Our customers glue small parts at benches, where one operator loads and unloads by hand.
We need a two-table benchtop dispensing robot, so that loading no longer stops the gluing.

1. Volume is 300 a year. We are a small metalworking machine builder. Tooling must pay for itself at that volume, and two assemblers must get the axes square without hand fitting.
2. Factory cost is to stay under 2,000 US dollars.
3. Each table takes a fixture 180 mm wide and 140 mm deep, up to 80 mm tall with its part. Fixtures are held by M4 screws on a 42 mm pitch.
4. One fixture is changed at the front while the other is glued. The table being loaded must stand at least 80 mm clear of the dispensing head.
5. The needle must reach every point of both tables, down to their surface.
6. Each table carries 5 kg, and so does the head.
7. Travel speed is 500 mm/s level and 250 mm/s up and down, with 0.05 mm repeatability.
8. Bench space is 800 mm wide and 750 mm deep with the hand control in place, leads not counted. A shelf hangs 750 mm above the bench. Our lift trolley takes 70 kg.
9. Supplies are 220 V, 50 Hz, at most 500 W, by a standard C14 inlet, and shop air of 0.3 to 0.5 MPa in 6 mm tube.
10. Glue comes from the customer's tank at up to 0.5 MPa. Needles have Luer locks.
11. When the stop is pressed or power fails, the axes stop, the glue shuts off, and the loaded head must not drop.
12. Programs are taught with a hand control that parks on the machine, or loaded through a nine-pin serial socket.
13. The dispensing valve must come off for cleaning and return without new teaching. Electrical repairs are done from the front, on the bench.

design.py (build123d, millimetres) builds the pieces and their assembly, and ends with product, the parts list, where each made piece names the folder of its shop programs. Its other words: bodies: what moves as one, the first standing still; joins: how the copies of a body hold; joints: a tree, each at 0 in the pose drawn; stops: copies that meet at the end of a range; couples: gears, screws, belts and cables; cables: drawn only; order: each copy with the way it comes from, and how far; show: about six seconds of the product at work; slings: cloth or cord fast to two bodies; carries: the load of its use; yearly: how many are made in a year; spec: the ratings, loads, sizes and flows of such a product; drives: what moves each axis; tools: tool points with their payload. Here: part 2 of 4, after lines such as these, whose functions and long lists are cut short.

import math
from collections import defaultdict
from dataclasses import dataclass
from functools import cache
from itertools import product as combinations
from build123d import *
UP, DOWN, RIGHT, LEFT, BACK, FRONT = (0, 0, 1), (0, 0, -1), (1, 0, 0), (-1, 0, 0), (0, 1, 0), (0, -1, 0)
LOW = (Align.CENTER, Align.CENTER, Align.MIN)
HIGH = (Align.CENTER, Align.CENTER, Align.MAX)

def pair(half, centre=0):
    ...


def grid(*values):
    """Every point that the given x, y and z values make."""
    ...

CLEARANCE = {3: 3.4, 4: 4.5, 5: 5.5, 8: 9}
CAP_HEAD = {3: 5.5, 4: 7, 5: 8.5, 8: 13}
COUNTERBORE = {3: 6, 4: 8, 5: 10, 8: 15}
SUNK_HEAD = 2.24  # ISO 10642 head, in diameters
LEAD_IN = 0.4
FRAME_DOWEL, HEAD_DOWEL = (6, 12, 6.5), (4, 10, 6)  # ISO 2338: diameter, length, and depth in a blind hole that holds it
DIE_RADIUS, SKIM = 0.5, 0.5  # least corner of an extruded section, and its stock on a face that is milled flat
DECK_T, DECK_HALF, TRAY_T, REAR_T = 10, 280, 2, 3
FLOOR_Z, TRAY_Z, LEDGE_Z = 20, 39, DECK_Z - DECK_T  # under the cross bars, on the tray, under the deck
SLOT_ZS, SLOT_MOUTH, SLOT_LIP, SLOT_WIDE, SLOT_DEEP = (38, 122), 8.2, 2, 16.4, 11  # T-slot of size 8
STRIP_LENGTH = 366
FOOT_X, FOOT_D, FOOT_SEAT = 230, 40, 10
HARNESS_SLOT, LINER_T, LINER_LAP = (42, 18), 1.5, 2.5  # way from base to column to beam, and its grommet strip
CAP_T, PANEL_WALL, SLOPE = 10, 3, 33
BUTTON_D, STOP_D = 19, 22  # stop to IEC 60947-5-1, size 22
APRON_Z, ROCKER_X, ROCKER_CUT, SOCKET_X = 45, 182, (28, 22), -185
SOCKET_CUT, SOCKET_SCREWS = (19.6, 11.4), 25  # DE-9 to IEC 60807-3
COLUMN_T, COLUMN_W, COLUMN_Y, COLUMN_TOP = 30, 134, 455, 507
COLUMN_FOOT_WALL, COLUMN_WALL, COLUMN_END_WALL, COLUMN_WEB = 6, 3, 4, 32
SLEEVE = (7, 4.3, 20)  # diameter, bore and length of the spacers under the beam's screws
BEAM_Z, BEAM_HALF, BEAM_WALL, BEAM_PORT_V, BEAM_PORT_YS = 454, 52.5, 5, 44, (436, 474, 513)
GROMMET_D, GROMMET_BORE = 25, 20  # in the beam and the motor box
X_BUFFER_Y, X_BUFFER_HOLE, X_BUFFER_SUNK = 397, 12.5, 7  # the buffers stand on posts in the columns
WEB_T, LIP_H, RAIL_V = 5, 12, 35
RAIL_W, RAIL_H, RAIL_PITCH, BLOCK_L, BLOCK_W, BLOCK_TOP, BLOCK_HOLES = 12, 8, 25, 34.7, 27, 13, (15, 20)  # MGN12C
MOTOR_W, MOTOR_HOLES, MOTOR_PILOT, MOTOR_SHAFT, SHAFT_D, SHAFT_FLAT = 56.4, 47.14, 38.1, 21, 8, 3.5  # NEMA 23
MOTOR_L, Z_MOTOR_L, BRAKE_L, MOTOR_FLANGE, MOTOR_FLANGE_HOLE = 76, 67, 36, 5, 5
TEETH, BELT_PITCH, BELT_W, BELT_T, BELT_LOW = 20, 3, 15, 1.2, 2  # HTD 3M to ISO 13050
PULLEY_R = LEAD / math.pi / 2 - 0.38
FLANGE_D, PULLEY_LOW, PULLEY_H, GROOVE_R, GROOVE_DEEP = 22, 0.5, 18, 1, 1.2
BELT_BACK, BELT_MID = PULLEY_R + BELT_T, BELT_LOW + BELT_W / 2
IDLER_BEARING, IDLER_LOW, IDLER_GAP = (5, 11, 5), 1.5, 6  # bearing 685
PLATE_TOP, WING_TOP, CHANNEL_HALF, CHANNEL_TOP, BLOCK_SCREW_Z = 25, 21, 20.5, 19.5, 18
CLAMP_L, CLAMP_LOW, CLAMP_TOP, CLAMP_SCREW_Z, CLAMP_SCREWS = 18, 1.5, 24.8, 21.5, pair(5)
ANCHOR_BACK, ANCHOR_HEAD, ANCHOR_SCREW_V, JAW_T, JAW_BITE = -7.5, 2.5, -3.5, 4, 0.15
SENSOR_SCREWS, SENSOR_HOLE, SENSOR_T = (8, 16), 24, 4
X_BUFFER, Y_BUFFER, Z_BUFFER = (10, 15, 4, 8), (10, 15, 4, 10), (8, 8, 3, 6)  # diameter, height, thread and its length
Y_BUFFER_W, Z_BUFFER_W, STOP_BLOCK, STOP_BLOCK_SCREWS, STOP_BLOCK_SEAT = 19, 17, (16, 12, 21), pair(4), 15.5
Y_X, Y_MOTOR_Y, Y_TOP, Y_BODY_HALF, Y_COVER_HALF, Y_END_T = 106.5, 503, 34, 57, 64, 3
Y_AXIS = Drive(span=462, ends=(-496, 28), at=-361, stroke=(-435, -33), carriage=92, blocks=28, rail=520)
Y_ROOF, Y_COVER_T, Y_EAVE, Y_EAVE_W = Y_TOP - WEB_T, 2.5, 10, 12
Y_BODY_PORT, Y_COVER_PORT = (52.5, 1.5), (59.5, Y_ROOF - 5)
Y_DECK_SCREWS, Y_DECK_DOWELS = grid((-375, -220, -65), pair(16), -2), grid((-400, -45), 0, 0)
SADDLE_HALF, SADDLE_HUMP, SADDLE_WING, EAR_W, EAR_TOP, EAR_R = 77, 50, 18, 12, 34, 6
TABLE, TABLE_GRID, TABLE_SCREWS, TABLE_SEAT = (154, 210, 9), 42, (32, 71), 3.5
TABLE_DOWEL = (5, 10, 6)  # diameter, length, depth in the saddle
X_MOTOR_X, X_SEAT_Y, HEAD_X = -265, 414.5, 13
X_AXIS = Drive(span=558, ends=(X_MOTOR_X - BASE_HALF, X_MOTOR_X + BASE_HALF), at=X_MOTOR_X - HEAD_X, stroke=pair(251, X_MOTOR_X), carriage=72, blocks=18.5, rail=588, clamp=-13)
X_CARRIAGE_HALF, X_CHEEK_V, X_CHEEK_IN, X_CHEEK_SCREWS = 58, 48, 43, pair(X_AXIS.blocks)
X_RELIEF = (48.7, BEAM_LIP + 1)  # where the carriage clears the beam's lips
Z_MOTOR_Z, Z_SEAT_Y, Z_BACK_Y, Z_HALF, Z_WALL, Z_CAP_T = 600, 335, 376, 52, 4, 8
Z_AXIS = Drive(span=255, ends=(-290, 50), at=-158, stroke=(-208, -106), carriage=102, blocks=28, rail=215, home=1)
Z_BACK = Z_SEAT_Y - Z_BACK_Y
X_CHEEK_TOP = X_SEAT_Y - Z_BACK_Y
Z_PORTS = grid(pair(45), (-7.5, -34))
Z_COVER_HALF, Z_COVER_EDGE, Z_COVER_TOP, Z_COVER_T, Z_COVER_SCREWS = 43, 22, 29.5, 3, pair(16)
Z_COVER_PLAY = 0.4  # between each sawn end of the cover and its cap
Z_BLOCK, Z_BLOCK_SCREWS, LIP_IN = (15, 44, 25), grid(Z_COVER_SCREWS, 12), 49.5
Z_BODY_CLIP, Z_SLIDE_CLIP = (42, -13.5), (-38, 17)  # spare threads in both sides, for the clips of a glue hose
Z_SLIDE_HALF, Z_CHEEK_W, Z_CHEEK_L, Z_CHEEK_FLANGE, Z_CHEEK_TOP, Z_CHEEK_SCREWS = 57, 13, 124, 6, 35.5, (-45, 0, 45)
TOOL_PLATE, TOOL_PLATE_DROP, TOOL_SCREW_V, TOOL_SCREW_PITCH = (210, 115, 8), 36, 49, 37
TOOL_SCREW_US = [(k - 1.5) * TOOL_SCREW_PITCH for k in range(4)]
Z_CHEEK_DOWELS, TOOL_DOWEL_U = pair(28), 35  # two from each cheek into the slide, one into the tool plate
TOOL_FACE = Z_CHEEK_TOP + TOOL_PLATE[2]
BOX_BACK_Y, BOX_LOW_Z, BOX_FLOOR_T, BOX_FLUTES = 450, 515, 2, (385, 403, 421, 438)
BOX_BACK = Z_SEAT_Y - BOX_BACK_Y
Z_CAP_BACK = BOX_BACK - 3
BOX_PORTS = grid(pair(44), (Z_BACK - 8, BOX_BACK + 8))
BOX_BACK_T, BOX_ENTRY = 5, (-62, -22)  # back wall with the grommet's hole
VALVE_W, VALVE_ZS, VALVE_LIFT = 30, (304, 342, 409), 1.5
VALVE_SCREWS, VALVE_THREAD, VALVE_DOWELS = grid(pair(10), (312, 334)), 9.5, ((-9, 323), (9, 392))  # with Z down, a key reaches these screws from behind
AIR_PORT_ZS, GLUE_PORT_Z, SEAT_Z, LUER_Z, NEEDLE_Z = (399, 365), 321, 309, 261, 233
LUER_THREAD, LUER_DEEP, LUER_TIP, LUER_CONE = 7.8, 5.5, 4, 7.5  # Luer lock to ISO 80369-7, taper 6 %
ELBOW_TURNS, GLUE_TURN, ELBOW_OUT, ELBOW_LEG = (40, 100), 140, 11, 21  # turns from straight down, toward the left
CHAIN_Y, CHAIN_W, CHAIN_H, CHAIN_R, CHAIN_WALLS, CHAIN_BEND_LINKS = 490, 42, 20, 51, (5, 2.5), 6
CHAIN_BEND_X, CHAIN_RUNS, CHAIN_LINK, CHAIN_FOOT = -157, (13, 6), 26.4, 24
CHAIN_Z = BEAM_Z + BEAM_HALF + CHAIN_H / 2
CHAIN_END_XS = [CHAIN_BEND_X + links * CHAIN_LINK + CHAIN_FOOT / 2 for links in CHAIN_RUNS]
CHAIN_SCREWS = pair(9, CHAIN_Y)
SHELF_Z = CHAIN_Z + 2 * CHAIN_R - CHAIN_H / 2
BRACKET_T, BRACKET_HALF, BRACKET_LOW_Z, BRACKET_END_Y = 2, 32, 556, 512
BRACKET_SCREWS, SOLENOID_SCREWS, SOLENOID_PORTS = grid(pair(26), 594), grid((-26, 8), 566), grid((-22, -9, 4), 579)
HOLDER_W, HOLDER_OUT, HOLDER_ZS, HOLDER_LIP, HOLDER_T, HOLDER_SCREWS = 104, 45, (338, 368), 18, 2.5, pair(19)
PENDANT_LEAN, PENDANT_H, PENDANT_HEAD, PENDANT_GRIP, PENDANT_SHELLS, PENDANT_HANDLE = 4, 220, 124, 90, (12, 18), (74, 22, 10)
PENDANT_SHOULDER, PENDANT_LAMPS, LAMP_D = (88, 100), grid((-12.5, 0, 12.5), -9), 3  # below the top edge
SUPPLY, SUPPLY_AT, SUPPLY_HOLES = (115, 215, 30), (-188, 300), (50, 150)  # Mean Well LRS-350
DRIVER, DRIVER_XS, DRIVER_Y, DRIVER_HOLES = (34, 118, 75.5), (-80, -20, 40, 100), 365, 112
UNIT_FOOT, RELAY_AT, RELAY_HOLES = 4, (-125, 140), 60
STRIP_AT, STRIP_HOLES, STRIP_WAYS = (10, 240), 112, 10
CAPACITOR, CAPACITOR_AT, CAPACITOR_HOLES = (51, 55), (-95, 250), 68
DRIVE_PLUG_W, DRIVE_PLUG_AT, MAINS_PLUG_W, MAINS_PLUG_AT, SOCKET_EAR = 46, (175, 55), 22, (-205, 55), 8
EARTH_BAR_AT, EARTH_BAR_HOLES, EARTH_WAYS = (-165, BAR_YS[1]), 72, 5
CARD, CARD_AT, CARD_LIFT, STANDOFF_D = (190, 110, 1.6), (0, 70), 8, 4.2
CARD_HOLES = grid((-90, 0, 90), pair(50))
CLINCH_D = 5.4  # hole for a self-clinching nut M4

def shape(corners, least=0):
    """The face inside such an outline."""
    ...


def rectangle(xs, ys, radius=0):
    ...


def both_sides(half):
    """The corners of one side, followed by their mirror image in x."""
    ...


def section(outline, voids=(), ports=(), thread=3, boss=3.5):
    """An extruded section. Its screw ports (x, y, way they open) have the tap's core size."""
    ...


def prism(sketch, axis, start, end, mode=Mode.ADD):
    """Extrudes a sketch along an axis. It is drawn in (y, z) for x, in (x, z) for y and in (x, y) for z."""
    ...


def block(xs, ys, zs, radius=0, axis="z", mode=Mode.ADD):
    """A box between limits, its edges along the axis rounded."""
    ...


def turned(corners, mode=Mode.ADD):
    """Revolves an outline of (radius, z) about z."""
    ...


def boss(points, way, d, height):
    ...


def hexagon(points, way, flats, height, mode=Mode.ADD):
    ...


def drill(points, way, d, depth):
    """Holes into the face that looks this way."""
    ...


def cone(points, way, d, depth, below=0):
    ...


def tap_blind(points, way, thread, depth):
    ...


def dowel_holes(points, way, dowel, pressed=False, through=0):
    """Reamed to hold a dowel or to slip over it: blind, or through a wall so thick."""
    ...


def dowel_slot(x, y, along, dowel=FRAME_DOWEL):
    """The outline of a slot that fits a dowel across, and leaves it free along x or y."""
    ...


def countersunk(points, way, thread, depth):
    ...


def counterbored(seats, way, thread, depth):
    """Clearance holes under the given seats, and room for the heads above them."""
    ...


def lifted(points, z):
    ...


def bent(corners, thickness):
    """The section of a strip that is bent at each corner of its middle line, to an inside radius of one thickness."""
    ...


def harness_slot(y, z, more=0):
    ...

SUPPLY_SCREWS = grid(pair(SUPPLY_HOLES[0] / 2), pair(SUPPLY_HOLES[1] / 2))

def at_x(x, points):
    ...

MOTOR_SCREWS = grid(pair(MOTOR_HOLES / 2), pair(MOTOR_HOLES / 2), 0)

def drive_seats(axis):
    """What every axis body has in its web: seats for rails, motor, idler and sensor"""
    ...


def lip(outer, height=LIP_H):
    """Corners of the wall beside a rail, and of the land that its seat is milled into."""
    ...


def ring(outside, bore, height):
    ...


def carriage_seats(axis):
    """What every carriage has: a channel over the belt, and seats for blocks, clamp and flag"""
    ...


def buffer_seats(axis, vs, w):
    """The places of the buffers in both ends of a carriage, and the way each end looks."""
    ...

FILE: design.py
# ---------------------------------------------------------------- Y modules
def y_body_section():
    v, w = Y_BODY_PORT
    outline = both_sides([(Y_BODY_HALF, -WEB_T - SKIM), (Y_BODY_HALF, LIP_H, 1), (Y_BODY_HALF - 3, LIP_H, 1), (Y_BODY_HALF - 3, w + 3.5), (LIP_IN - 0.5, w + 3.5), *lip(0)[2:]])
    return section(outline, [], [(-v, w, 25), (v, w, 155)], boss=0)


Y_BODY_SLOT = dowel_slot(*Y_DECK_DOWELS[0][:2], "x")


@cache
def make_y_body():
    with BuildPart() as body:
        prism(y_body_section(), "x", *Y_AXIS.ends)
        block(Y_AXIS.ends, pair(Y_BODY_HALF), (-WEB_T - SKIM, -WEB_T), mode=Mode.SUBTRACT)
        drive_seats(Y_AXIS)
        counterbored(Y_DECK_SCREWS, UP, 5, WEB_T)
        for w, way in ((0, UP), (-WEB_T, DOWN)):
            dowel_holes(lifted(Y_DECK_DOWELS[1:], w), way, FRAME_DOWEL, through=WEB_T)
        prism(shape(Y_BODY_SLOT), "z", -WEB_T, 0, Mode.SUBTRACT)
        chamfer(body.edges(Select.LAST).group_by(Axis.Z)[0], LEAD_IN)
        for u, way in zip(Y_AXIS.ends, (LEFT, RIGHT)):
            drill(grid(u, pair(Y_BODY_PORT[0]), Y_BODY_PORT[1]), way, 3, 9)
    return body.part


def y_cover_section():
    (v, w), eave = Y_COVER_PORT, Y_ROOF - Y_EAVE
    outside = both_sides([(Y_COVER_HALF, eave), (Y_COVER_HALF, Y_ROOF, 1)])
    inside = both_sides([(Y_COVER_HALF - Y_EAVE_W, eave), (Y_COVER_HALF - Y_EAVE_W, Y_ROOF - Y_COVER_T)])
    return section(outside + inside[::-1], [], [(-v, w, -90), (v, w, -90)], boss=0)


@cache
def make_y_cover():
    with BuildPart() as cover:
        prism(y_cover_section(), "x", *Y_AXIS.ends)
        for u, way in zip(Y_AXIS.ends, (LEFT, RIGHT)):
            drill(grid(u, pair(Y_COVER_PORT[0]), Y_COVER_PORT[1]), way, 3, 9)
    return cover.part


Y_END_SCREWS = [(v, port[1]) for port in (Y_BODY_PORT, Y_COVER_PORT) for v in pair(port[0])]
Y_END_OUTLINE = rectangle(pair(Y_COVER_HALF), (-WEB_T, Y_ROOF), 1)


@cache
def make_y_end_plate():
    with BuildPart() as plate:
        prism(shape(Y_END_OUTLINE), "x", 0, Y_END_T)
        drill([(Y_END_T, v, w) for v, w in Y_END_SCREWS], RIGHT, CLEARANCE[3], Y_END_T)
    return plate.part


Y_BUFFER_SEATS = buffer_seats(Y_AXIS, pair(RAIL_V), Y_BUFFER_W)
TABLE_SCREW_PLACES = grid(pair(TABLE_SCREWS[0]), pair(TABLE_SCREWS[1]))


@cache
def make_saddle():
    with BuildPart() as saddle:
        ear = SADDLE_HALF - EAR_W
        prism(shape(both_sides([(SADDLE_HALF, BLOCK_TOP, EAR_R), (SADDLE_HALF, EAR_TOP), (ear, EAR_TOP), (ear, SADDLE_WING), (SADDLE_HUMP, SADDLE_WING), (SADDLE_HUMP, PLATE_TOP)])), "x", *pair(Y_AXIS.carriage / 2))
        carriage_seats(Y_AXIS)
        tap_blind([(u, v, EAR_TOP) for u, v in TABLE_SCREW_PLACES], UP, 5, 10)
        dowel_holes(grid(0, pair(TABLE_SCREWS[1]), EAR_TOP), UP, TABLE_DOWEL, pressed=True)
        for seats, way in Y_BUFFER_SEATS:
            tap_blind(seats, way, Y_BUFFER[2], Y_BUFFER[3] + 1.5)
    return saddle.part


TABLE_OUTLINE = rectangle(pair(TABLE[0] / 2), pair(TABLE[1] / 2), 2)


@cache
def make_table():
    with BuildPart() as table:
        prism(shape(TABLE_OUTLINE), "z", 0, TABLE[2])
        drill(grid([(k - 1.5) * TABLE_GRID for k in range(4)], [(k - 2) * TABLE_GRID for k in range(5)], TABLE[2]), UP, 4, TABLE[2])
        counterbored([(u, v, TABLE_SEAT) for u, v in TABLE_SCREW_PLACES], UP, 5, TABLE_SEAT)
        dowel_holes(grid(0, pair(TABLE_SCREWS[1]), 0), DOWN, TABLE_DOWEL)
    return table.part


# ---------------------------------------------------------------- X carriage and Z unit
@cache
def make_x_carriage():
    """Its two cheeks reach round the beam cover."""
    (v, w), half = X_RELIEF, X_CARRIAGE_HALF
    with BuildPart() as carriage:
        prism(shape(both_sides([(v, BLOCK_TOP), (v, w), (half, w), (half, X_CHEEK_TOP), (X_CHEEK_IN, X_CHEEK_TOP), (X_CHEEK_IN, PLATE_TOP)])), "x", *pair(X_AXIS.carriage / 2))
        carriage_seats(X_AXIS)
        tap_blind(grid(X_CHEEK_SCREWS, pair(X_CHEEK_V), X_CHEEK_TOP), UP, 5, 10)
        dowel_holes(grid(0, pair(X_CHEEK_V), X_CHEEK_TOP), UP, HEAD_DOWEL, pressed=True)
    return carriage.part


def flute(x, y, width, depth):
    """Corners of a shallow groove in the face at x, going toward +y."""
    return [(x, y - width / 2), (x - depth, y - width / 2 + depth), (x - depth, y + width / 2 - depth), (x, y + width / 2)]


def z_body_section():
    outline = both_sides([(Z_HALF, Z_BACK - SKIM, 1), *flute(Z_HALF, -32, 3.5, 1), *flute(Z_HALF, -18, 4, 1), *flute(Z_HALF, -2, 7, 1), *lip(Z_HALF)])
    hollow = rectangle(pair(Z_HALF - Z_WALL), (Z_BACK + Z_WALL, -WEB_T), 2)
    return section(outline, [hollow], [(v, w, 180 * (v > 0)) for v, w in Z_PORTS], boss=4)


Z_MOUNT_US = pair(X_CHEEK_V, BEAM_Z - Z_MOTOR_Z)
Z_MOTOR_WINDOW = rectangle((-45, 31), pair(31), 6)
Z_BLOCK_US = (Z_AXIS.ends[0] + Z_BLOCK[0] / 2, Z_AXIS.ends[1] - Z_BLOCK[0] / 2)
Z_STOP_US = pair((Z_AXIS.stroke[1] - Z_AXIS.stroke[0] + Z_AXIS.carriage + STOP_BLOCK[0]) / 2 + Z_BUFFER[1], Z_AXIS.rail_at)
Z_STOP_SCREWS = grid([u + k for u in Z_STOP_US for k in STOP_BLOCK_SCREWS], RAIL_V, 0)
X_ANCHOR_KEYS = grid(BEAM_Z - ANCHOR_SCREW_V - Z_MOTOR_Z, [X_AXIS.clamp + k for k in CLAMP_SCREWS], 0)


@cache
def make_z_body():
    with BuildPart() as body:
        prism(z_body_section(), "x", *Z_AXIS.ends)
        block(Z_AXIS.ends, pair(Z_HALF), (Z_BACK - SKIM, Z_BACK), mode=Mode.SUBTRACT)
        drive_seats(Z_AXIS)
        drill(Z_STOP_SCREWS, UP, 3, WEB_T)
        drill(X_ANCHOR_KEYS, UP, CLEARANCE[4], -Z_BACK)  # a key reaches the X belt's anchor screws
        prism(shape(Z_MOTOR_WINDOW), "z", Z_BACK, Z_BACK + Z_WALL, Mode.SUBTRACT)
        drill(grid(Z_MOUNT_US, X_CHEEK_SCREWS, Z_BACK), DOWN, CLEARANCE[5], Z_WALL)
        dowel_holes(grid(Z_MOUNT_US, 0, Z_BACK), DOWN, HEAD_DOWEL, through=Z_WALL)
        drill(grid(Z_MOUNT_US, X_CHEEK_SCREWS, 0), UP, COUNTERBORE[5], WEB_T)  # way in for screw and driver
        for u, way in zip(Z_AXIS.ends, (LEFT, RIGHT)):
            drill([(u, v, w) for v, w in Z_PORTS], way, 3, 10)
        for v, way in zip(pair(Z_HALF), (FRONT, BACK)):
            drill([(Z_BODY_CLIP[0], v, Z_BODY_CLIP[1])], way, 3, Z_WALL)
    return body.part


@cache
def make_stop_block():
    with BuildPart() as stop:
        Box(*STOP_BLOCK, align=LOW)
        counterbored(grid(STOP_BLOCK_SCREWS, 0, STOP_BLOCK_SEAT), UP, 3, STOP_BLOCK_SEAT)
    return stop.part


Z_COVER_OUTSIDE = [(Z_COVER_HALF, Z_COVER_EDGE + 2.3, 1), (27, Z_COVER_TOP, 40)]
Z_COVER_INSIDE = [(Z_COVER_HALF - 4, Z_COVER_EDGE), (29.5, Z_COVER_TOP - Z_COVER_T, 20)]


def z_cover_section():
    return section(both_sides([(Z_COVER_HALF, Z_COVER_EDGE), *Z_COVER_OUTSIDE]) + both_sides(Z_COVER_INSIDE)[::-1])


@cache
def make_z_cover():
    with BuildPart() as cover:
        prism(z_cover_section(), "x", Z_AXIS.ends[0] + Z_COVER_PLAY, Z_AXIS.ends[1] - Z_COVER_PLAY)
        drill(grid(Z_BLOCK_US, Z_COVER_SCREWS, Z_COVER_TOP), UP, CLEARANCE[3], Z_COVER_T)
    return cover.part


@cache
def make_z_cover_block():
    """Screwed to a cap, it carries one end of the cover"""
    top = Z_COVER_TOP - Z_COVER_T
    with BuildPart() as part:
        with Locations((0, 0, top)):
            Box(*Z_BLOCK, align=HIGH)
        tap_blind(grid(0, Z_COVER_SCREWS, top), UP, 3, 8)
        tap_blind([(-Z_BLOCK[0] / 2, v, w) for v, w in Z_BLOCK_SCREWS], LEFT, 3, 9.5)
    return part.part


def z_cap_outline(back):
    return both_sides([(Z_HALF, back, 2), (Z_HALF, LIP_H, 1), (Z_COVER_HALF, LIP_H, 3.5), *Z_COVER_OUTSIDE])


@cache
def make_z_top_cap():
    with BuildPart() as cap:
        prism(shape(z_cap_outline(Z_CAP_BACK)), "x", 0, Z_CAP_T)
        countersunk([(Z_CAP_T, v, w) for v, w in Z_PORTS + BOX_PORTS + Z_BLOCK_SCREWS], RIGHT, 3, Z_CAP_T)
    return cap.part


@cache
def make_z_bottom_cap():
    with BuildPart() as cap:
        prism(shape(z_cap_outline(Z_BACK)), "x", -Z_CAP_T, 0)
        countersunk([(-Z_CAP_T, v, w) for v, w in Z_PORTS + Z_BLOCK_SCREWS], LEFT, 3, Z_CAP_T)
    return cap.part


def box_section():
    flutes = [c for y in reversed(BOX_FLUTES) for c in flute(Z_HALF, Z_SEAT_Y - y, 8, 1.2)]
    outside = both_sides([(Z_HALF, Z_BACK), *reversed(flutes), (Z_HALF, BOX_BACK, 2)])
    inside = both_sides([(Z_HALF - Z_WALL, Z_BACK), (Z_HALF - Z_WALL, BOX_BACK + BOX_BACK_T, 3.5)])
    return section(outside + inside[::-1], [], [(v, w, 180 * (v > 0)) for v, w in BOX_PORTS], boss=4.5)


BOX_ENDS = (BOX_LOW_Z - Z_MOTOR_Z, Z_AXIS.ends[1])


@cache
def make_motor_box():
    with BuildPart() as box:
        prism(box_section(), "x", *BOX_ENDS)
        for u, way in zip(BOX_ENDS, (LEFT, RIGHT)):
            drill([(u, v, w) for v, w in BOX_PORTS], way, 3, 10)
        drill([(*BOX_ENTRY, BOX_BACK)], DOWN, GROMMET_D, BOX_BACK_T)
        drill([(z - Z_MOTOR_Z, -x, BOX_BACK) for x, z in BRACKET_SCREWS], DOWN, 4, BOX_BACK_T)
        drill([(z - Z_MOTOR_Z, -x, BOX_BACK) for x, z in SOLENOID_SCREWS], DOWN, 3, BOX_BACK_T)
    return box.part


@cache
def make_box_floor():
    with BuildPart() as floor:
        block((-BOX_FLOOR_T, 0), pair(Z_HALF), (BOX_BACK, Z_BACK), 2, "x")
        drill([(0, v, w) for v, w in BOX_PORTS], RIGHT, CLEARANCE[3], BOX_FLOOR_T)
    return floor.part


Z_CHEEK_SCREW_V, Z_SLIDE_HUMP = Z_SLIDE_HALF - Z_CHEEK_W / 2, 29
Z_BUFFER_SEATS = buffer_seats(Z_AXIS, RAIL_V, Z_BUFFER_W)


@cache
def make_z_slide():
    with BuildPart() as slide:
        prism(shape(both_sides([(Z_SLIDE_HALF, BLOCK_TOP), (Z_SLIDE_HALF, WING_TOP), (Z_SLIDE_HUMP, WING_TOP), (Z_SLIDE_HUMP, PLATE_TOP)])), "x", *pair(Z_AXIS.carriage / 2))
        carriage_seats(Z_AXIS)
        drill(grid(Z_CHEEK_SCREWS, pair(Z_CHEEK_SCREW_V), WING_TOP), UP, 4, WING_TOP - BLOCK_TOP)
        dowel_holes(grid(Z_CHEEK_DOWELS, pair(Z_CHEEK_SCREW_V), WING_TOP), UP, HEAD_DOWEL, through=WING_TOP - BLOCK_TOP)
        for seats, way in Z_BUFFER_SEATS:
            tap_blind(seats, way, Z_BUFFER[2], Z_BUFFER[3] + 1.5)
        for v, way in zip(pair(Z_SLIDE_HALF), (FRONT, BACK)):
            tap_blind([(Z_SLIDE_CLIP[0], v, Z_SLIDE_CLIP[1])], way, 3, 5)
    return slide.part


Z_CHEEK_SEAT = WING_TOP + 5


@cache
def make_z_cheek():
    with BuildPart() as cheek:
        step = Z_CHEEK_TOP - Z_CHEEK_FLANGE
        prism(shape(both_sides([(Z_AXIS.carriage / 2, WING_TOP), (Z_AXIS.carriage / 2, step), (Z_CHEEK_L / 2, step), (Z_CHEEK_L / 2, Z_CHEEK_TOP)])), "y", *pair(Z_CHEEK_W / 2))
        counterbored(grid(Z_CHEEK_SCREWS, 0, Z_CHEEK_SEAT), UP, 4, Z_CHEEK_SEAT - WING_TOP)
        drill(grid(TOOL_SCREW_US, TOOL_SCREW_V - Z_CHEEK_SCREW_V, Z_CHEEK_TOP), UP, 4, Z_CHEEK_TOP - WING_TOP)
        dowel_holes(grid(Z_CHEEK_DOWELS, 0, WING_TOP), DOWN, HEAD_DOWEL, pressed=True)
        dowel_holes([(TOOL_DOWEL_U, 0, Z_CHEEK_TOP)], UP, HEAD_DOWEL, pressed=True)
    return cheek.part


TOOL_PLATE_OUTLINE = rectangle(pair(TOOL_PLATE[0] / 2, -TOOL_PLATE_DROP), pair(TOOL_PLATE[1] / 2), 4)
TOOL_SCREW_SEATS = grid(TOOL_SCREW_US, pair(TOOL_SCREW_V), Z_CHEEK_TOP + 4)
TOOL_PLATE_SLOT, TOOL_SLOT_FLOOR = dowel_slot(TOOL_DOWEL_U, Z_CHEEK_SCREW_V, "y", HEAD_DOWEL), Z_CHEEK_TOP + 5  # for the upper dowel


def on_tool_plate(points, w):
    """Where points (x, z) of the valve lie in the slide's frame."""
    return [(z - Z_MOTOR_Z - Z_AXIS.at, -x, w) for x, z in points]


@cache
def make_tool_plate():
    with BuildPart() as plate:
        prism(shape(TOOL_PLATE_OUTLINE), "z", Z_CHEEK_TOP, TOOL_FACE)
        counterbored(TOOL_SCREW_SEATS, UP, 4, TOOL_PLATE[2])
        dowel_holes([(-TOOL_DOWEL_U, -Z_CHEEK_SCREW_V, Z_CHEEK_TOP)], DOWN, HEAD_DOWEL)
        prism(shape(TOOL_PLATE_SLOT), "z", Z_CHEEK_TOP, TOOL_SLOT_FLOOR, Mode.SUBTRACT)
        chamfer(plate.edges(Select.LAST).group_by(Axis.Z)[0], LEAD_IN)
        countersunk(on_tool_plate(VALVE_SCREWS, Z_CHEEK_TOP), DOWN, 3, TOOL_PLATE[2])
        dowel_holes(on_tool_plate(VALVE_DOWELS, TOOL_FACE), UP, HEAD_DOWEL, pressed=True, through=TOOL_PLATE[2])
    return plate.part


@cache
def make_chain_bracket():
    with BuildPart() as bracket:
        y, z = BOX_BACK_Y + BRACKET_T / 2, SHELF_Z - BRACKET_T / 2
        prism(bent([(y, BRACKET_LOW_Z), (y, z), (BRACKET_END_Y, z)], BRACKET_T), "x", *pair(BRACKET_HALF))
        for points, thread in ((BRACKET_SCREWS, 4), (SOLENOID_SCREWS, 3)):
            drill([(x, BOX_BACK_Y, z) for x, z in points], FRONT, CLEARANCE[thread], BRACKET_T)
        drill(grid(CHAIN_END_XS[1] - HEAD_X, CHAIN_SCREWS, SHELF_Z), UP, CLEARANCE[3], BRACKET_T)
    return bracket.part


HOLDER_BEND = 2 * HOLDER_T
HOLDER_RISE = (HOLDER_OUT - 2 * HOLDER_BEND) * math.tan(math.radians(PENDANT_LEAN))


@cache
def make_pendant_holder():
    with BuildPart() as holder:
        t, half, height = HOLDER_T / 2, HOLDER_W / 2, HOLDER_ZS[1] - HOLDER_ZS[0]
        arm = [(HOLDER_OUT - t, half - HOLDER_LIP), (HOLDER_OUT - t, half - t), (t, half - t)]
        prism(bent(arm + [(x, -y) for x, y in reversed(arm)], HOLDER_T), "z", -height / 2, height)
        rim = [(HOLDER_BEND, height / 2), (HOLDER_OUT - HOLDER_BEND, height / 2 + HOLDER_RISE)]  # the arms rise square to the leaning pendant
        prism(shape([(0, height / 2), *rim, (HOLDER_OUT, rim[1][1]), (HOLDER_OUT, height), (0, height)]), "y", -half, half, Mode.SUBTRACT)
        drill(grid(0, HOLDER_SCREWS, 0), LEFT, CLEARANCE[4], HOLDER_T)
    return holder.part


@cache
def make_motion_card():
    with BuildPart() as card:
        Box(*CARD, align=LOW)
        drill([(x, y, 0) for x, y in CARD_HOLES], DOWN, 3.2, CARD[2])
    return card.part


# ---------------------------------------------------------------- bought parts
ORIGIN = [(0, 0, 0)]


@cache
def make_screw(standard, d, length):
    """ISO 4762 cap, ISO 7380 button, ISO 10642 countersunk or ISO 4026 set screw."""
    r, ease = d / 2, min(0.1 * d, 0.6)
    shank = [(0, -length), (r - ease, -length), (r, ease - length)]
    head, top, key = {
        "ISO4762": ([(r, 0), (CAP_HEAD[d] / 2, 0), (CAP_HEAD[d] / 2, 0.9 * d), (0.45 * CAP_HEAD[d], d)], d, 0.78 * d),
        "ISO7380": ([(r, 0), (0.95 * d, 0), (0.95 * d, 0.1 * d), (0.68 * d, 0.43 * d, 0.8 * d), (0.42 * d, 0.55 * d)], 0.55 * d, 0.62 * d),
        "ISO10642": ([(r, r - SUNK_HEAD * r), (SUNK_HEAD * r, 0)], 0, 0.62 * d),
        "ISO4026": ([(r, 0)], 0, 0.5 * d),
    }[standard]
    with BuildPart() as screw:
        turned(shank + head + [(0, top)])
        hexagon([(0, 0, top)], DOWN, key, 0.4 * d, Mode.SUBTRACT)
    return screw.part


@cache
def make_dowel(d, length):
    with BuildPart() as pin:
        turned([(0, 0), (0.4 * d, 0), (d / 2, 0.1 * d), (d / 2, length - 0.1 * d), (0.4 * d, length), (0, length)])
    return pin.part


@cache
def make_nut(d, flats, height):
    with BuildPart() as nut:
        hexagon(ORIGIN, UP, flats, height)
        drill(ORIGIN, DOWN, d, height)
    return nut.part


@cache
def make_standoff():
    return ring(STANDOFF_D, 3, CARD_LIFT + TRAY_T)


@cache
def make_clinch_nut():
    with BuildPart() as nut:
        turned([(2, -0.9), (CLINCH_D / 2, -0.9), (CLINCH_D / 2, 0), (3.95, 0), (3.95, 2), (2, 2)])
    return nut.part


@cache
def make_stud():
    with BuildPart() as stud:
        boss(ORIGIN, UP, 4, 12)
    return stud.part


LUG_T, LUG_REACH = 0.8, 18


@cache
def make_earth_lug():
    with BuildPart() as lug:
        boss(ORIGIN, UP, 9, LUG_T)
        block((0, 9), pair(2), (0, LUG_T))
        block((8, LUG_REACH), pair(2.5), (0, 5), 2, "x")
        drill(ORIGIN, DOWN, 4.3, LUG_T)
    return lug.part


@cache
def make_foot():
    with BuildPart() as foot:
        turned([(7.5, 0), (FOOT_D / 2 - 3, 0, 2), (FOOT_D / 2, FLOOR_Z), (4.25, FLOOR_Z), (4.25, FOOT_SEAT), (7.5, FOOT_SEAT)])
    return foot.part


@cache
def make_slot_strip():
    half, lip_in = SLOT_MOUTH / 2, -SLOT_LIP
    upper = [(0.6, half + 0.8), (0, half + 0.8), (0, half), (lip_in, half), (lip_in, half + 0.4), (-5, half - 0.5), (-5, half - 1), (-0.6, half - 1)]
    with BuildPart() as strip:
        prism(shape(upper + [(x, -z) for x, z in reversed(upper)]), "y", *pair(STRIP_LENGTH / 2))
    return strip.part


@cache
def make_hole_plug():
    r = COUNTERBORE[8] / 2
    with BuildPart() as plug:
        turned([(0, 0.8), (r + 0.8, 0.8, 0.6), (r + 0.8, 0), (r - 0.05, 0), (r - 0.05, -COLUMN_WALL), (r + 0.35, -COLUMN_WALL), (r - 0.5, -9), (r - 1.2, -9), (r - 1, 0), (0, 0)])
        for xs, ys in ((pair(r + 1), pair(1.5)), (pair(1.5), pair(r + 1))):
            block(xs, ys, (-9, 0), mode=Mode.SUBTRACT)
    return plug.part


def rail_section(play=0):
    half = RAIL_W / 2 + play
    return shape(both_sides([(half, 0), (half, 4.5 - play), (half - 1, 5.3 - play), (half - 1, 5.7 + play), (half, 6.5 + play), (half, RAIL_H + play)]))


RAIL_SCREW_Z = 3.5


@cache
def make_rail(axis):
    with BuildPart() as rail:
        prism(rail_section(), "x", *pair(axis.rail / 2))
        drill(grid(axis.rail_holes, 0, RAIL_H), UP, 3.5, RAIL_H)
        drill(grid(axis.rail_holes, 0, RAIL_H), UP, 6, RAIL_H - RAIL_SCREW_Z)
    return rail.part


GUIDE_HOLES, GUIDE_THREAD = grid(pair(BLOCK_HOLES[0] / 2), pair(BLOCK_HOLES[1] / 2), BLOCK_TOP), 3.5


@cache
def make_guide_block():
    with BuildPart() as guide:
        block(pair(11), pair(BLOCK_W / 2), (3, BLOCK_TOP))
        block(pair(BLOCK_L / 2), pair(BLOCK_W / 2 - 0.4), (3, BLOCK_TOP - 0.4))  # ball returns and wipers
        prism(rail_section(0.02), "x", *pair(BLOCK_L / 2), Mode.SUBTRACT)
        drill(GUIDE_HOLES, UP, 3, GUIDE_THREAD)
    return guide.part


@cache
def make_stator(length, brake=0):
    half, notch = MOTOR_W / 2, MOTOR_HOLES / 2 - 4.5
    quarter = [(half, notch, 1), (notch, notch, 4), (notch, half, 1)]
    waist = [(x * c - y * s, x * s + y * c, r) for c, s in ((1, 0), (0, 1), (-1, 0), (0, -1)) for x, y, r in quarter]
    with BuildPart() as stator:
        block(pair(half), pair(half), (-MOTOR_FLANGE, 0), 4.5)
        prism(shape(waist), "z", -length, -MOTOR_FLANGE)
        if brake:
            boss([(0, 0, -length)], DOWN, MOTOR_W - 1, brake)
        turned([(0, 0), (MOTOR_PILOT / 2, 0), (MOTOR_PILOT / 2, 1.6 - LEAD_IN), (MOTOR_PILOT / 2 - LEAD_IN, 1.6), (0, 1.6)])
        drill(MOTOR_SCREWS, UP, MOTOR_FLANGE_HOLE, MOTOR_FLANGE)
        drill([(0, 0, 1.6)], UP, SHAFT_D + 0.06, length - 2)
        drill([(0, 0, -11.9)], UP, 35.4, length - 23.8)
        block((-half, 3 - half), pair(8), pair(3.5, 8 - length), mode=Mode.SUBTRACT)  # keyed socket for the lead
    return stator.part


@cache
def make_rotor(length):
    with BuildPart() as rotor:
        turned([(0, 5 - length), (SHAFT_D / 2, 5 - length), (SHAFT_D / 2, 12 - length), (17.5, 12 - length), (17.5, -12), (SHAFT_D / 2, -12),
                (SHAFT_D / 2, MOTOR_SHAFT - 0.5), (SHAFT_D / 2 - 0.5, MOTOR_SHAFT), (0, MOTOR_SHAFT)])
        block((-SHAFT_D, -SHAFT_FLAT), pair(SHAFT_D), (MOTOR_SHAFT - 15, MOTOR_SHAFT), mode=Mode.SUBTRACT)
    return rotor.part


def toothed_wheel():
    with BuildSketch(Plane.XY.offset(PULLEY_LOW), mode=Mode.PRIVATE) as teeth:
        Circle(PULLEY_R)
        with PolarLocations(PULLEY_R - GROOVE_DEEP + GROOVE_R, TEETH):
            Circle(GROOVE_R, mode=Mode.SUBTRACT)
    extrude(Plane.XY.offset(PULLEY_LOW) * teeth.sketch_local, amount=PULLEY_H, dir=UP)
    boss([(0, 0, PULLEY_LOW), (0, 0, PULLEY_LOW + PULLEY_H - 1)], UP, FLANGE_D, 1)


@cache
def make_pulley():
    with BuildPart() as pulley:
        toothed_wheel()
        drill([(0, 0, PULLEY_LOW)], DOWN, SHAFT_D, PULLEY_H)
        drill([(-FLANGE_D / 2, 0, BELT_MID)], LEFT, 3, FLANGE_D / 2)
        drill([(0, FLANGE_D / 2, BELT_MID)], BACK, 3, FLANGE_D / 2)
    return pulley.part


@cache
def make_idler():
    with BuildPart() as idler:
        toothed_wheel()
        drill([(0, 0, PULLEY_LOW)], DOWN, 9.6, PULLEY_H)
        for z, way in ((PULLEY_LOW, DOWN), (PULLEY_LOW + PULLEY_H, UP)):
            drill([(0, 0, z)], way, IDLER_BEARING[1] - 0.015, (PULLEY_H - IDLER_GAP) / 2 + 0.1)  # N7; the spacer sets the bearings apart
            cone([(0, 0, z)], way, IDLER_BEARING[1] + 2 * LEAD_IN, IDLER_BEARING[1] / 2 + LEAD_IN)
    return idler.part


@cache
def make_inner_ring():
    return ring(6.9, IDLER_BEARING[0], IDLER_BEARING[2])


@cache
def make_outer_ring():
    return ring(IDLER_BEARING[1], 7, IDLER_BEARING[2])


@cache
def make_belt(axis):
    """Its back; the teeth lie in the pulleys' grooves"""
    with BuildPart() as belt:
        with BuildSketch(Plane.XY.offset(BELT_LOW)):
            with Locations((-axis.span / 2, 0)):
                SlotCenterToCenter(axis.span, 2 * BELT_BACK)
                SlotCenterToCenter(axis.span, 2 * PULLEY_R, mode=Mode.SUBTRACT)
        extrude(amount=BELT_W)
    return belt.part


@cache
def make_sensor():
    with BuildPart() as sensor:
        block((-3, SENSOR_HOLE + 5), pair(5), (0, SENSOR_T), 1)
        for ys in ((-5, -1.7), (1.7, 5)):
            block(pair(3), ys, (SENSOR_T, 12.5), 1)
        drill(grid(SENSOR_SCREWS, 0, 0), DOWN, 3.2, SENSOR_T)
    return sensor.part


@cache
def make_buffer(d, height, thread, length):
    with BuildPart() as buffer:
        turned([(0, -length), (thread / 2, -length), (thread / 2, 0), (d / 2, 0), (d / 2, height, 1), (0, height)])
    return buffer.part


POST_L = COLUMN_T - COLUMN_WALL - X_BUFFER_SUNK


@cache
def make_buffer_post():
    return ring(SLEEVE[0], X_BUFFER[2], POST_L)


@cache
def make_screw_sleeve():
    return ring(*SLEEVE)


def chain_joints():
    """Pivots of the drag chain in (x, z), from its fixed end."""
    turns = [math.pi * k / CHAIN_BEND_LINKS for k in range(CHAIN_BEND_LINKS + 1)]
    lower = [(CHAIN_BEND_X + k * CHAIN_LINK, CHAIN_Z, 0) for k in range(CHAIN_RUNS[0], 0, -1)]
    bend = [(CHAIN_BEND_X - CHAIN_R * math.sin(a), CHAIN_Z + CHAIN_R * (1 - math.cos(a)), math.degrees(a)) for a in turns]
    return lower + bend + [(CHAIN_BEND_X + k * CHAIN_LINK, CHAIN_Z + 2 * CHAIN_R, 180) for k in range(1, CHAIN_RUNS[1] + 1)]


def chain_band(half):
    joints = chain_joints()
    line = [(joints[0][0] + CHAIN_FOOT, *joints[0][1:]), *joints[CHAIN_RUNS[0]:-CHAIN_RUNS[1]], (joints[-1][0] + CHAIN_FOOT, *joints[-1][1:])]
    outer, inner = ([(x - h * math.sin(math.radians(a)), z - h * math.cos(math.radians(a))) for x, z, a in line] for h in (half, -half))
    return shape(outer + inner[::-1])


@cache
def make_drag_chain():
    side, floor = CHAIN_WALLS
    inside = pair(CHAIN_W / 2 - side, CHAIN_Y)
    with BuildSketch() as gaps:
        with Locations(*[Pos(x, z) * Rot(Z=-a) for x, z, a in chain_joints()]):
            Rectangle(4, CHAIN_H + 4)
    with BuildSketch() as seams:
        with Locations(*[Pos(x, z) * Rot(Z=-a) for x, z, a in chain_joints()]):
            Rectangle(1, CHAIN_H + 4)
            Circle(3)
    with BuildPart() as chain:
        prism(chain_band(CHAIN_H / 2), "y", *pair(CHAIN_W / 2, CHAIN_Y))
        prism(chain_band(CHAIN_H / 2 - floor), "y", *inside, Mode.SUBTRACT)
        prism(gaps.sketch, "y", *inside, Mode.SUBTRACT)
        for y in pair(CHAIN_W / 2, CHAIN_Y):
            prism(seams.sketch, "y", *pair(0.7, y), Mode.SUBTRACT)
        for x, z in zip(CHAIN_END_XS, (CHAIN_Z, CHAIN_Z + 2 * CHAIN_R)):  # the end brackets are open above
            block(pair(CHAIN_FOOT / 2, x), inside, (z, z + CHAIN_H), mode=Mode.SUBTRACT)
            drill(grid(x, CHAIN_SCREWS, z), UP, CLEARANCE[3], CHAIN_H / 2)
    return chain.part


@cache
def make_grommet():
    r, bore = GROMMET_D / 2, GROMMET_BORE / 2
    with BuildPart() as grommet:
        turned([(bore, 2, 1), (r + 2.5, 2, 1), (r + 2.5, 0), (r, 0), (r, -BEAM_WALL), (r + 1.5, -BEAM_WALL), (r, -BEAM_WALL - 2), (bore, -BEAM_WALL - 2, 1)])
    return grommet.part


@cache
def make_slot_liner():
    with BuildPart() as liner:
        prism(shape(harness_slot(0, 0)), "x", 0, COLUMN_FOOT_WALL)
        for x in (-LINER_T, COLUMN_FOOT_WALL):
            prism(shape(harness_slot(0, 0, LINER_LAP)), "x", x, x + LINER_T)
        prism(shape(harness_slot(0, 0, -LINER_T)), "x", -LINER_T, COLUMN_FOOT_WALL + LINER_T, Mode.SUBTRACT)
    return liner.part


BRAKE_BESIDE = -5.5  # the brake's lead shares the Z motor's plug


@cache
def make_inline_plug(bore, second=0):
    left = -9 if second else -6
    with BuildPart() as plug:
        block((left + 1, 5), pair(4.5), (-13, 0), 1)
        block((left, 6), pair(5.5), (0, 13), 1)
        block((5, 8), pair(2), (-6, 6))  # latch
        drill([(0, 0, 13)], UP, bore, 26)
        if second:
            drill([(BRAKE_BESIDE, 0, 13)], UP, second, 26)
    return plug.part


STEM_D, PISTON_D, PISTON_ZS, BORE_ZS, PORT_D, PORT_DEEP = 5, 20, (376, 386), (360, 403), 5, 4


def on_valve_back(points):
    return [(x, VALVE_W / 2, z) for x, z in points]


@cache
def make_valve_cylinder():
    with BuildPart() as cylinder:
        block(pair(VALVE_W / 2), pair(VALVE_W / 2), VALVE_ZS[1:], 2)
        drill([(0, 0, BORE_ZS[1])], UP, PISTON_D + 0.06, BORE_ZS[1] - BORE_ZS[0])
        drill([(0, 0, VALVE_ZS[2])], UP, STEM_D + 0.06, VALVE_ZS[2] - VALVE_ZS[1])
        drill(grid(0, -VALVE_W / 2, AIR_PORT_ZS), FRONT, PORT_D, VALVE_W / 4)
        dowel_holes(on_valve_back(VALVE_DOWELS[1:]), BACK, HEAD_DOWEL)
    return cylinder.part

@cache
def make_valve_adjuster():
    top = VALVE_ZS[2]
    with BuildPart() as adjuster:
        hexagon([(0, 0, top)], UP, 18, 6)
        turned([(0, PISTON_ZS[1] + VALVE_LIFT), (STEM_D / 2, PISTON_ZS[1] + VALVE_LIFT), (STEM_D / 2, top), (5, top), (5, top + 13, 2), (0, top + 13)])
    return adjuster.part


@cache
def make_valve_spring():
    """It closes the valve without air. Drawn as a plain sleeve, as short as the open valve presses it"""
    low, top = PISTON_ZS[1] + VALVE_LIFT, BORE_ZS[1]
    with BuildPart() as spring:
        turned([(6, low), (7.4, low), (7.4, top), (6, top)])
    return spring.part


LUER_ROOT = LUER_Z + LUER_DEEP
LUER_END, HUB_TOP = LUER_ROOT - LUER_CONE, LUER_ROOT - 1.5


def luer_cone(z):
    return (LUER_TIP / 2 + 0.03 * (z - LUER_END), z)


@cache
def make_valve_body():
    low, top = VALVE_ZS[:2]
    with BuildPart() as body:
        block(pair(VALVE_W / 2), pair(VALVE_W / 2), (low, top), 3)
        hexagon([(0, 0, low)], DOWN, 16, 24)
        turned([(0, low), (5, low), (5, LUER_Z + 12), (6.2, LUER_Z + 12, 1), (6.2, LUER_Z + 1, 1), (5.2, LUER_Z),
                (LUER_THREAD / 2, LUER_Z), (LUER_THREAD / 2, LUER_ROOT), luer_cone(LUER_ROOT), luer_cone(LUER_END), (0, LUER_END)])
        drill([(0, 0, top)], UP, STEM_D + 0.06, top - SEAT_Z)
        drill([(0, 0, GLUE_PORT_Z + 7)], UP, 11, GLUE_PORT_Z + 7 - SEAT_Z)
        drill([(0, 0, SEAT_Z)], UP, 2.5, SEAT_Z - LUER_END)
        drill([(0, -VALVE_W / 2, GLUE_PORT_Z)], FRONT, 10, 6)
        drill([(0, -VALVE_W / 2, GLUE_PORT_Z)], FRONT, 5, VALVE_W / 2)
        drill(on_valve_back(VALVE_SCREWS), BACK, 3, VALVE_THREAD)
        dowel_holes(on_valve_back(VALVE_DOWELS[:1]), BACK, HEAD_DOWEL)
    return body.part


@cache
def make_valve_stem():
    with BuildPart() as stem:
        turned([(0, SEAT_Z), (STEM_D / 2, SEAT_Z), (STEM_D / 2, PISTON_ZS[0]), (PISTON_D / 2, PISTON_ZS[0]), (PISTON_D / 2, PISTON_ZS[1]), (0, PISTON_ZS[1])])
    return stem.part


@cache
def make_needle():
    with BuildPart() as needle:
        turned([(0.42, NEEDLE_Z), (0.64, NEEDLE_Z), (0.64, LUER_END - 5), (1.8, LUER_END - 5), (3.3, LUER_END - 1), (3.3, LUER_Z), (LUER_THREAD / 2, LUER_Z),
                (LUER_THREAD / 2, HUB_TOP), luer_cone(HUB_TOP), luer_cone(LUER_END - 1), (0.42, LUER_END - 3.5)])
    return needle.part


def elbow(thread, deep, flats, out, d, leg, bore):
    """Its stud points down z, its leg along x."""
    with BuildPart() as part:
        boss(ORIGIN, DOWN, thread, deep)
        hexagon(ORIGIN, UP, flats, 4)
        turned([(0, 0), (d / 2, 0), (d / 2, out + d / 2 + 0.5, 2), (0, out + d / 2 + 0.5)])
        boss([(0, 0, out)], RIGHT, d - 0.6, leg - 3)
        boss([(leg - 3, 0, out)], RIGHT, d - 3, 1.5)
        boss([(leg - 1.5, 0, out)], RIGHT, d, 1.5)
        drill([(0, 0, -deep)], DOWN, thread / 2, deep + out)
        drill([(leg, 0, out)], RIGHT, bore, leg + thread / 4)
    return part.part


@cache
def make_air_elbow():
    return elbow(PORT_D, PORT_DEEP, 10, ELBOW_OUT, 10, ELBOW_LEG, 4)


GLUE_OUT, GLUE_LEG = 17, 26


@cache
def make_glue_elbow():
    return elbow(10, 6, 14, GLUE_OUT, 12, GLUE_LEG, 6)


SOLENOID_T, FITTING_L, COIL_X = 18, 12, 34


@cache
def make_solenoid():
    with BuildPart() as solenoid:
        block((-34, 16), (0, SOLENOID_T), (561, 587))
        block((16, COIL_X + 16), (0, SOLENOID_T), (563, 585), 3, "x")
        boss([(x, SOLENOID_T, z) for x, z in SOLENOID_PORTS], BACK, 10, FITTING_L)
        drill([(x, 0, z) for x, z in SOLENOID_SCREWS], FRONT, 3.2, SOLENOID_T)
    return solenoid.part


BUTTON_BACK = 30


@cache
def make_button():
    r = BUTTON_D / 2
    with BuildPart() as button:
        turned([(0, -BUTTON_BACK), (8, -BUTTON_BACK), (8, -16), (r, -16), (r, 0), (11, 0), (11, 0.6), (9.5, 1.8), (7.6, 1.8), (7.6, -3), (0, -3)])
    return button.part


@cache
def make_button_cap():
    with BuildPart() as cap:
        turned([(0, -3), (7.3, -3), (7.3, 1.8, 0.6), (0, 1.8)])
    return cap.part


GUARD_FLOOR, STOP_BACK = 1.5, 42


@cache
def make_stop_guard():
    with BuildPart() as guard:
        turned([(11.2, 0), (28, 0), (28, 3, 1), (23.5, 4, 1), (21.5, 20, 0.8), (19.5, 20, 0.8), (20.5, GUARD_FLOOR), (11.2, GUARD_FLOOR)])
        prism(shape([(-14, 22), (-9, 11, 4), (9, 11, 4), (14, 22)]), "y", -30, 30, Mode.SUBTRACT)  # finger gaps
    return guard.part


@cache
def make_stop_head():
    with BuildPart() as head:
        turned([(0, -18), (STOP_D / 2, -18), (STOP_D / 2, GUARD_FLOOR), (14.5, GUARD_FLOOR), (14.5, 10, 1), (6, 10), (6, 4), (0, 4)])
    return head.part


@cache
def make_stop_mushroom():
    with BuildPart() as mushroom:
        turned([(0, 4), (6, 4), (6, 14), (16, 14), (16, 23, 4), (8, 25.5, 20), (0, 25.5)])
    return mushroom.part


@cache
def make_stop_contacts():
    with BuildPart() as contacts:
        boss([(0, 0, -PANEL_WALL)], DOWN, 29, 9)
        block(pair(18), pair(14), (-STOP_BACK, -12), 2)
        drill([(0, 0, -PANEL_WALL)], UP, STOP_D, 17)
    return contacts.part


ROCKER_BACK = 25


@cache
def make_rocker_housing():
    w, h = ROCKER_CUT[0] / 2, ROCKER_CUT[1] / 2
    with BuildPart() as housing:
        block(pair(w + 2.5), pair(h + 2.5), (0, 2), 1.5)
        block(pair(w - 0.1), pair(h - 0.1), (-17, 0), 1.6)
        for side in (1, -1):  # catches
            prism(shape([(side * (w - 0.1), -PANEL_WALL), (side * (w + 0.5), -PANEL_WALL), (side * (w - 0.1), -12)]), "y", -4, 4)
            block(sorted((side * (w - 2.4), side * (w - 1.2))), pair(h), (-14, -0.5), mode=Mode.SUBTRACT)
        for x, y in grid(pair(6), pair(5)):  # blade terminals
            block(pair(0.4, x), pair(3.15, y), (-ROCKER_BACK, -17))
        block(pair(11), pair(9), (-2, 2), mode=Mode.SUBTRACT)
    return housing.part


@cache
def make_rocker():
    with BuildPart() as rocker:
        prism(shape([(-11, -2), (11, -2), (11, 6.5, 0.8), (0, 3.6, 20), (-11, 2.6, 0.5)]), "y", -9, 9)
    return rocker.part


def d_shell(less=0):
    return shape(both_sides([(7.2 - less, less - 3.95, 2.2 - less), (8.6 - less, 3.95 - less, 2.2 - less)]))


SOCKET_FLANGE, SOCKET_OUT, SOCKET_BACK = 1, 7, 10


@cache
def make_socket_shell():
    with BuildPart() as shell:
        block(pair(15.4), pair(6.25), (0, SOCKET_FLANGE), 1)
        block(pair(SOCKET_CUT[0] / 2 - 0.2), pair(SOCKET_CUT[1] / 2 - 0.2), (-SOCKET_BACK, 0), 2.5)
        drill(grid(pair(SOCKET_SCREWS / 2), 0, 0), DOWN, 3.1, SOCKET_FLANGE)
    return shell.part


@cache
def make_socket_insert():
    with BuildPart() as insert:
        prism(d_shell(), "z", SOCKET_FLANGE, SOCKET_OUT)
        drill([(k * 1.385, 1.42 * (-1) ** k, SOCKET_OUT) for k in range(-4, 5)], UP, 1.1, 4)
    return insert.part


@cache
def make_jack_screw():
    with BuildPart() as screw:
        hexagon(ORIGIN, UP, 4.75, 4.8)
        boss(ORIGIN, DOWN, 3, 6)
        drill([(0, 0, 4.8)], UP, 2.5, 4)
    return screw.part


PLUG_L = 36


@cache
def make_pendant_plug():
    """Its hood stands on z = 0, its shell points down."""
    with BuildPart() as plug:
        prism(shape(both_sides([(16.5, 0, 1), (16.5, 12, 2), (9.5, 14, 2), (8, PLUG_L - 8, 3), (4.5, PLUG_L - 4), (4.5, PLUG_L)])), "y", -7.5, 7.5)
        boss(grid(pair(SOCKET_SCREWS / 2), 0, 11), UP, 6, 19)  # thumb screws
        prism(d_shell(-0.5), "z", SOCKET_FLANGE - SOCKET_OUT + 0.5, 0)
        prism(d_shell(0.02), "z", SOCKET_FLANGE - SOCKET_OUT, 0, Mode.SUBTRACT)  # the shell grips
    return plug.part


PENDANT_T, PENDANT_PLUG_X = sum(PENDANT_SHELLS), 17.5
PENDANT_OUTLINE = both_sides([(PENDANT_GRIP / 2, -PENDANT_H, 14), (PENDANT_GRIP / 2, -PENDANT_SHOULDER[1], 4), (HOLDER_W / 2 + 4, -PENDANT_SHOULDER[1], 6),
                              (PENDANT_HEAD / 2, -PENDANT_SHOULDER[0], 14), (PENDANT_HEAD / 2, 0, 12)])
SCREEN = rectangle(pair(39), (-76, -16), 2)
KEYS = grid([(k - 1.5) * 16.5 for k in range(4)], [-110 - 13 * k for k in range(7)]) + grid(pair(24.75), -91)
HALF_KEYS = grid(pair(5), -91)


def key_sketch():
    with BuildSketch() as keys:
        with Locations(*KEYS):
            RectangleRounded(13, 10, 1.5)
        with Locations(*HALF_KEYS):
            RectangleRounded(8, 10, 1.5)
    return keys.sketch


@cache
def make_pendant_back():
    wide, high, thick = PENDANT_HANDLE
    with BuildPart() as shell:
        prism(shape(PENDANT_OUTLINE), "x", 0, PENDANT_SHELLS[0])
        fillet(shell.faces().sort_by(Axis.X)[0].edges(), 3)
        block((0, thick), pair(wide / 2), (-10, high), 8, "x")
        block((0, thick), pair(wide / 2 - 10), (2, high - 8), 4, "x", Mode.SUBTRACT)
    return shell.part


@cache
def make_pendant_keys():
    with BuildPart() as keys:
        block((PENDANT_T - 4, PENDANT_T - 3), pair(34), (-196, -83))
        prism(key_sketch(), "x", PENDANT_T - 3, PENDANT_T + 0.8)
    return keys.part


@cache
def make_pendant_screen():
    with BuildPart() as screen:
        prism(shape(SCREEN), "x", PENDANT_T - 4, PENDANT_T - 1)
    return screen.part


LAMP_DEEP = 3


@cache
def make_pendant_lamp():
    with BuildPart() as lamp:
        turned([(0, -LAMP_DEEP), (LAMP_D / 2, -LAMP_DEEP), (LAMP_D / 2, 0.8, 0.7), (0, 0.8)])
    return lamp.part


PENDANT_SOCKET = Location(Plane((PENDANT_PLUG_X, 0, -PENDANT_H), x_dir=BACK, z_dir=DOWN))


@cache
def make_pendant_front():
    with BuildPart() as shell:
        prism(shape(PENDANT_OUTLINE), "x", PENDANT_SHELLS[0], PENDANT_T)
        fillet(shell.faces().sort_by(Axis.X)[-1].edges(), 5)
        prism(shape(SCREEN), "x", PENDANT_T - 4, PENDANT_T, Mode.SUBTRACT)
        drill(at_x(PENDANT_T, PENDANT_LAMPS), RIGHT, LAMP_D, LAMP_DEEP)
        add(make_pendant_keys(), mode=Mode.SUBTRACT)
        add(PENDANT_SOCKET * make_pendant_plug(), mode=Mode.SUBTRACT)
    return shell.part


SUPPLY_TERMINAL_Y, SUPPLY_TERMINAL_Z, SUPPLY_THREAD = 7 - SUPPLY[1] / 2, 18, 4  # screws may enter 3


@cache
def make_supply():
    w, l, h = SUPPLY
    with BuildPart() as supply:
        Box(w, l, h, align=LOW)
        block(pair(w / 2 - 1.5), (-l / 2, 16 - l / 2), (SUPPLY_TERMINAL_Z, h), mode=Mode.SUBTRACT)
        for k in range(10):  # barriers between the terminals
            block(pair(0.6, (k - 4.5) * 9.5), (1 - l / 2, 16 - l / 2), (SUPPLY_TERMINAL_Z, 24))
        drill([(15, 60, h)], UP, 56, 2)  # fan
        boss([(15, 60, h - 2)], UP, 24, 2)
        drill([(x, y, 0) for x, y in SUPPLY_SCREWS], DOWN, 4, SUPPLY_THREAD)
    return supply.part


DRIVER_FLANGE, DRIVER_PLUG_HALF, DRIVER_TERMINALS = 3, 7, {"signal": -32, "minus": 1, "plus": 8.5, "motor": 28}


@cache
def make_driver():
    w, l, h = DRIVER
    with BuildPart() as driver:
        Box(w, l, DRIVER_FLANGE, align=LOW)
        block(pair(w / 2), pair(l / 2 - 7.5), (0, h - 12))
        for k in range(7):  # fins
            block((-w / 2, 8 - w / 2), pair(l / 2), pair(2.2, 9 + 7.6 * k), mode=Mode.SUBTRACT)
        drill(grid(0, pair(DRIVER_HOLES / 2), 0), DOWN, 4.5, DRIVER_FLANGE)
    return driver.part


@cache
def make_driver_terminals():
    h = DRIVER[2]
    with BuildPart() as terminals:
        block(pair(DRIVER_PLUG_HALF), pair(48), (h - 12, h - 10))
        for ys in ((-48, -16), (-4, 44)):
            block(pair(DRIVER_PLUG_HALF), ys, (h - 10, h))
    return terminals.part


RELAY_H = 42


@cache
def make_relay():
    with BuildPart() as relay:
        block(pair(17), pair(RELAY_HOLES / 2 + 5), (0, UNIT_FOOT), 4)
        block(pair(17), pair(24), (0, RELAY_H), 1.5)
        drill(grid(0, pair(RELAY_HOLES / 2), 0), DOWN, 4.5, UNIT_FOOT)
    return relay.part


STRIP_H, STRIP_PITCH = 12, 10


@cache
def make_terminal_strip():
    with BuildPart() as strip:
        block(pair(STRIP_HOLES / 2 + 6), pair(11), (0, UNIT_FOOT), 2)
        block(pair(STRIP_WAYS * STRIP_PITCH / 2), pair(11), (0, STRIP_H))
        for k in range(STRIP_WAYS + 1):
            block(pair(0.7, (k - STRIP_WAYS / 2) * STRIP_PITCH), pair(11), (0, STRIP_H + 5))
        drill(grid(pair(STRIP_HOLES / 2), 0, 0), DOWN, 4.5, UNIT_FOOT)
    return strip.part


CAPACITOR_POLES, CAPACITOR_H = pair(11.1), CAPACITOR[1] + 5


@cache
def make_capacitor():
    """It stands in its clamp."""
    d, height = CAPACITOR
    with BuildPart() as capacitor:
        turned([(0, 0), (d / 2 + 1.5, 0), (d / 2 + 1.5, 18), (d / 2, 18), (d / 2, height, 2), (0, height)])
        block(pair(6), pair(CAPACITOR_HOLES / 2 + 5), (0, UNIT_FOOT), 4)
        boss(grid(0, CAPACITOR_POLES, height), UP, 10, CAPACITOR_H - height)
        drill(grid(0, pair(CAPACITOR_HOLES / 2), 0), DOWN, 4.5, UNIT_FOOT)
    return capacitor.part


SOCKET_HALF, SOCKET_FLOOR, SOCKET_H, PLUG_TOP = 7, 12, 22, 32


def keyed(width, more=0):
    """A plug's section: two of its corners are cut off."""
    return shape(both_sides([(width / 2 + more, -5 - more), (width / 2 + more, 3), (width / 2 - 2, 5 + more)]))


@cache
def make_tray_socket(width):
    with BuildPart() as housing:
        block(pair(width / 2 + SOCKET_EAR + 5), pair(SOCKET_HALF), (0, UNIT_FOOT), 3)
        block(pair(width / 2 + 2), pair(SOCKET_HALF), (0, SOCKET_H), 1)
        prism(keyed(width), "z", SOCKET_FLOOR, SOCKET_H, Mode.SUBTRACT)
        drill(grid(pair(width / 2 + SOCKET_EAR), 0, 0), DOWN, 4.5, UNIT_FOOT)
    return housing.part


@cache
def make_tray_plug(width):
    with BuildPart() as plug:
        prism(keyed(width, 0.02), "z", SOCKET_FLOOR, PLUG_TOP)  # it grips
        block(pair(3), (-SOCKET_HALF - 2, 0), (SOCKET_H + 1, SOCKET_H + 4))
        block(pair(3), (-SOCKET_HALF - 2, -SOCKET_HALF - 0.5), (SOCKET_FLOOR + 2, PLUG_TOP))  # latch
    return plug.part


EARTH_BAR_H, EARTH_PITCH = 9, 11


@cache
def make_earth_bar():
    with BuildPart() as bar:
        block(pair(EARTH_BAR_HOLES / 2 + 5), pair(4.5), (0, UNIT_FOOT))
        block(pair(EARTH_WAYS * EARTH_PITCH / 2), pair(4.5), (0, EARTH_BAR_H))
        drill(grid(pair(EARTH_BAR_HOLES / 2), 0, 0), DOWN, 4.5, UNIT_FOOT)
    return bar.part


REGULATOR_NECK, REGULATOR_BACK, REGULATOR_NUT = 12, 50, (46, 6)
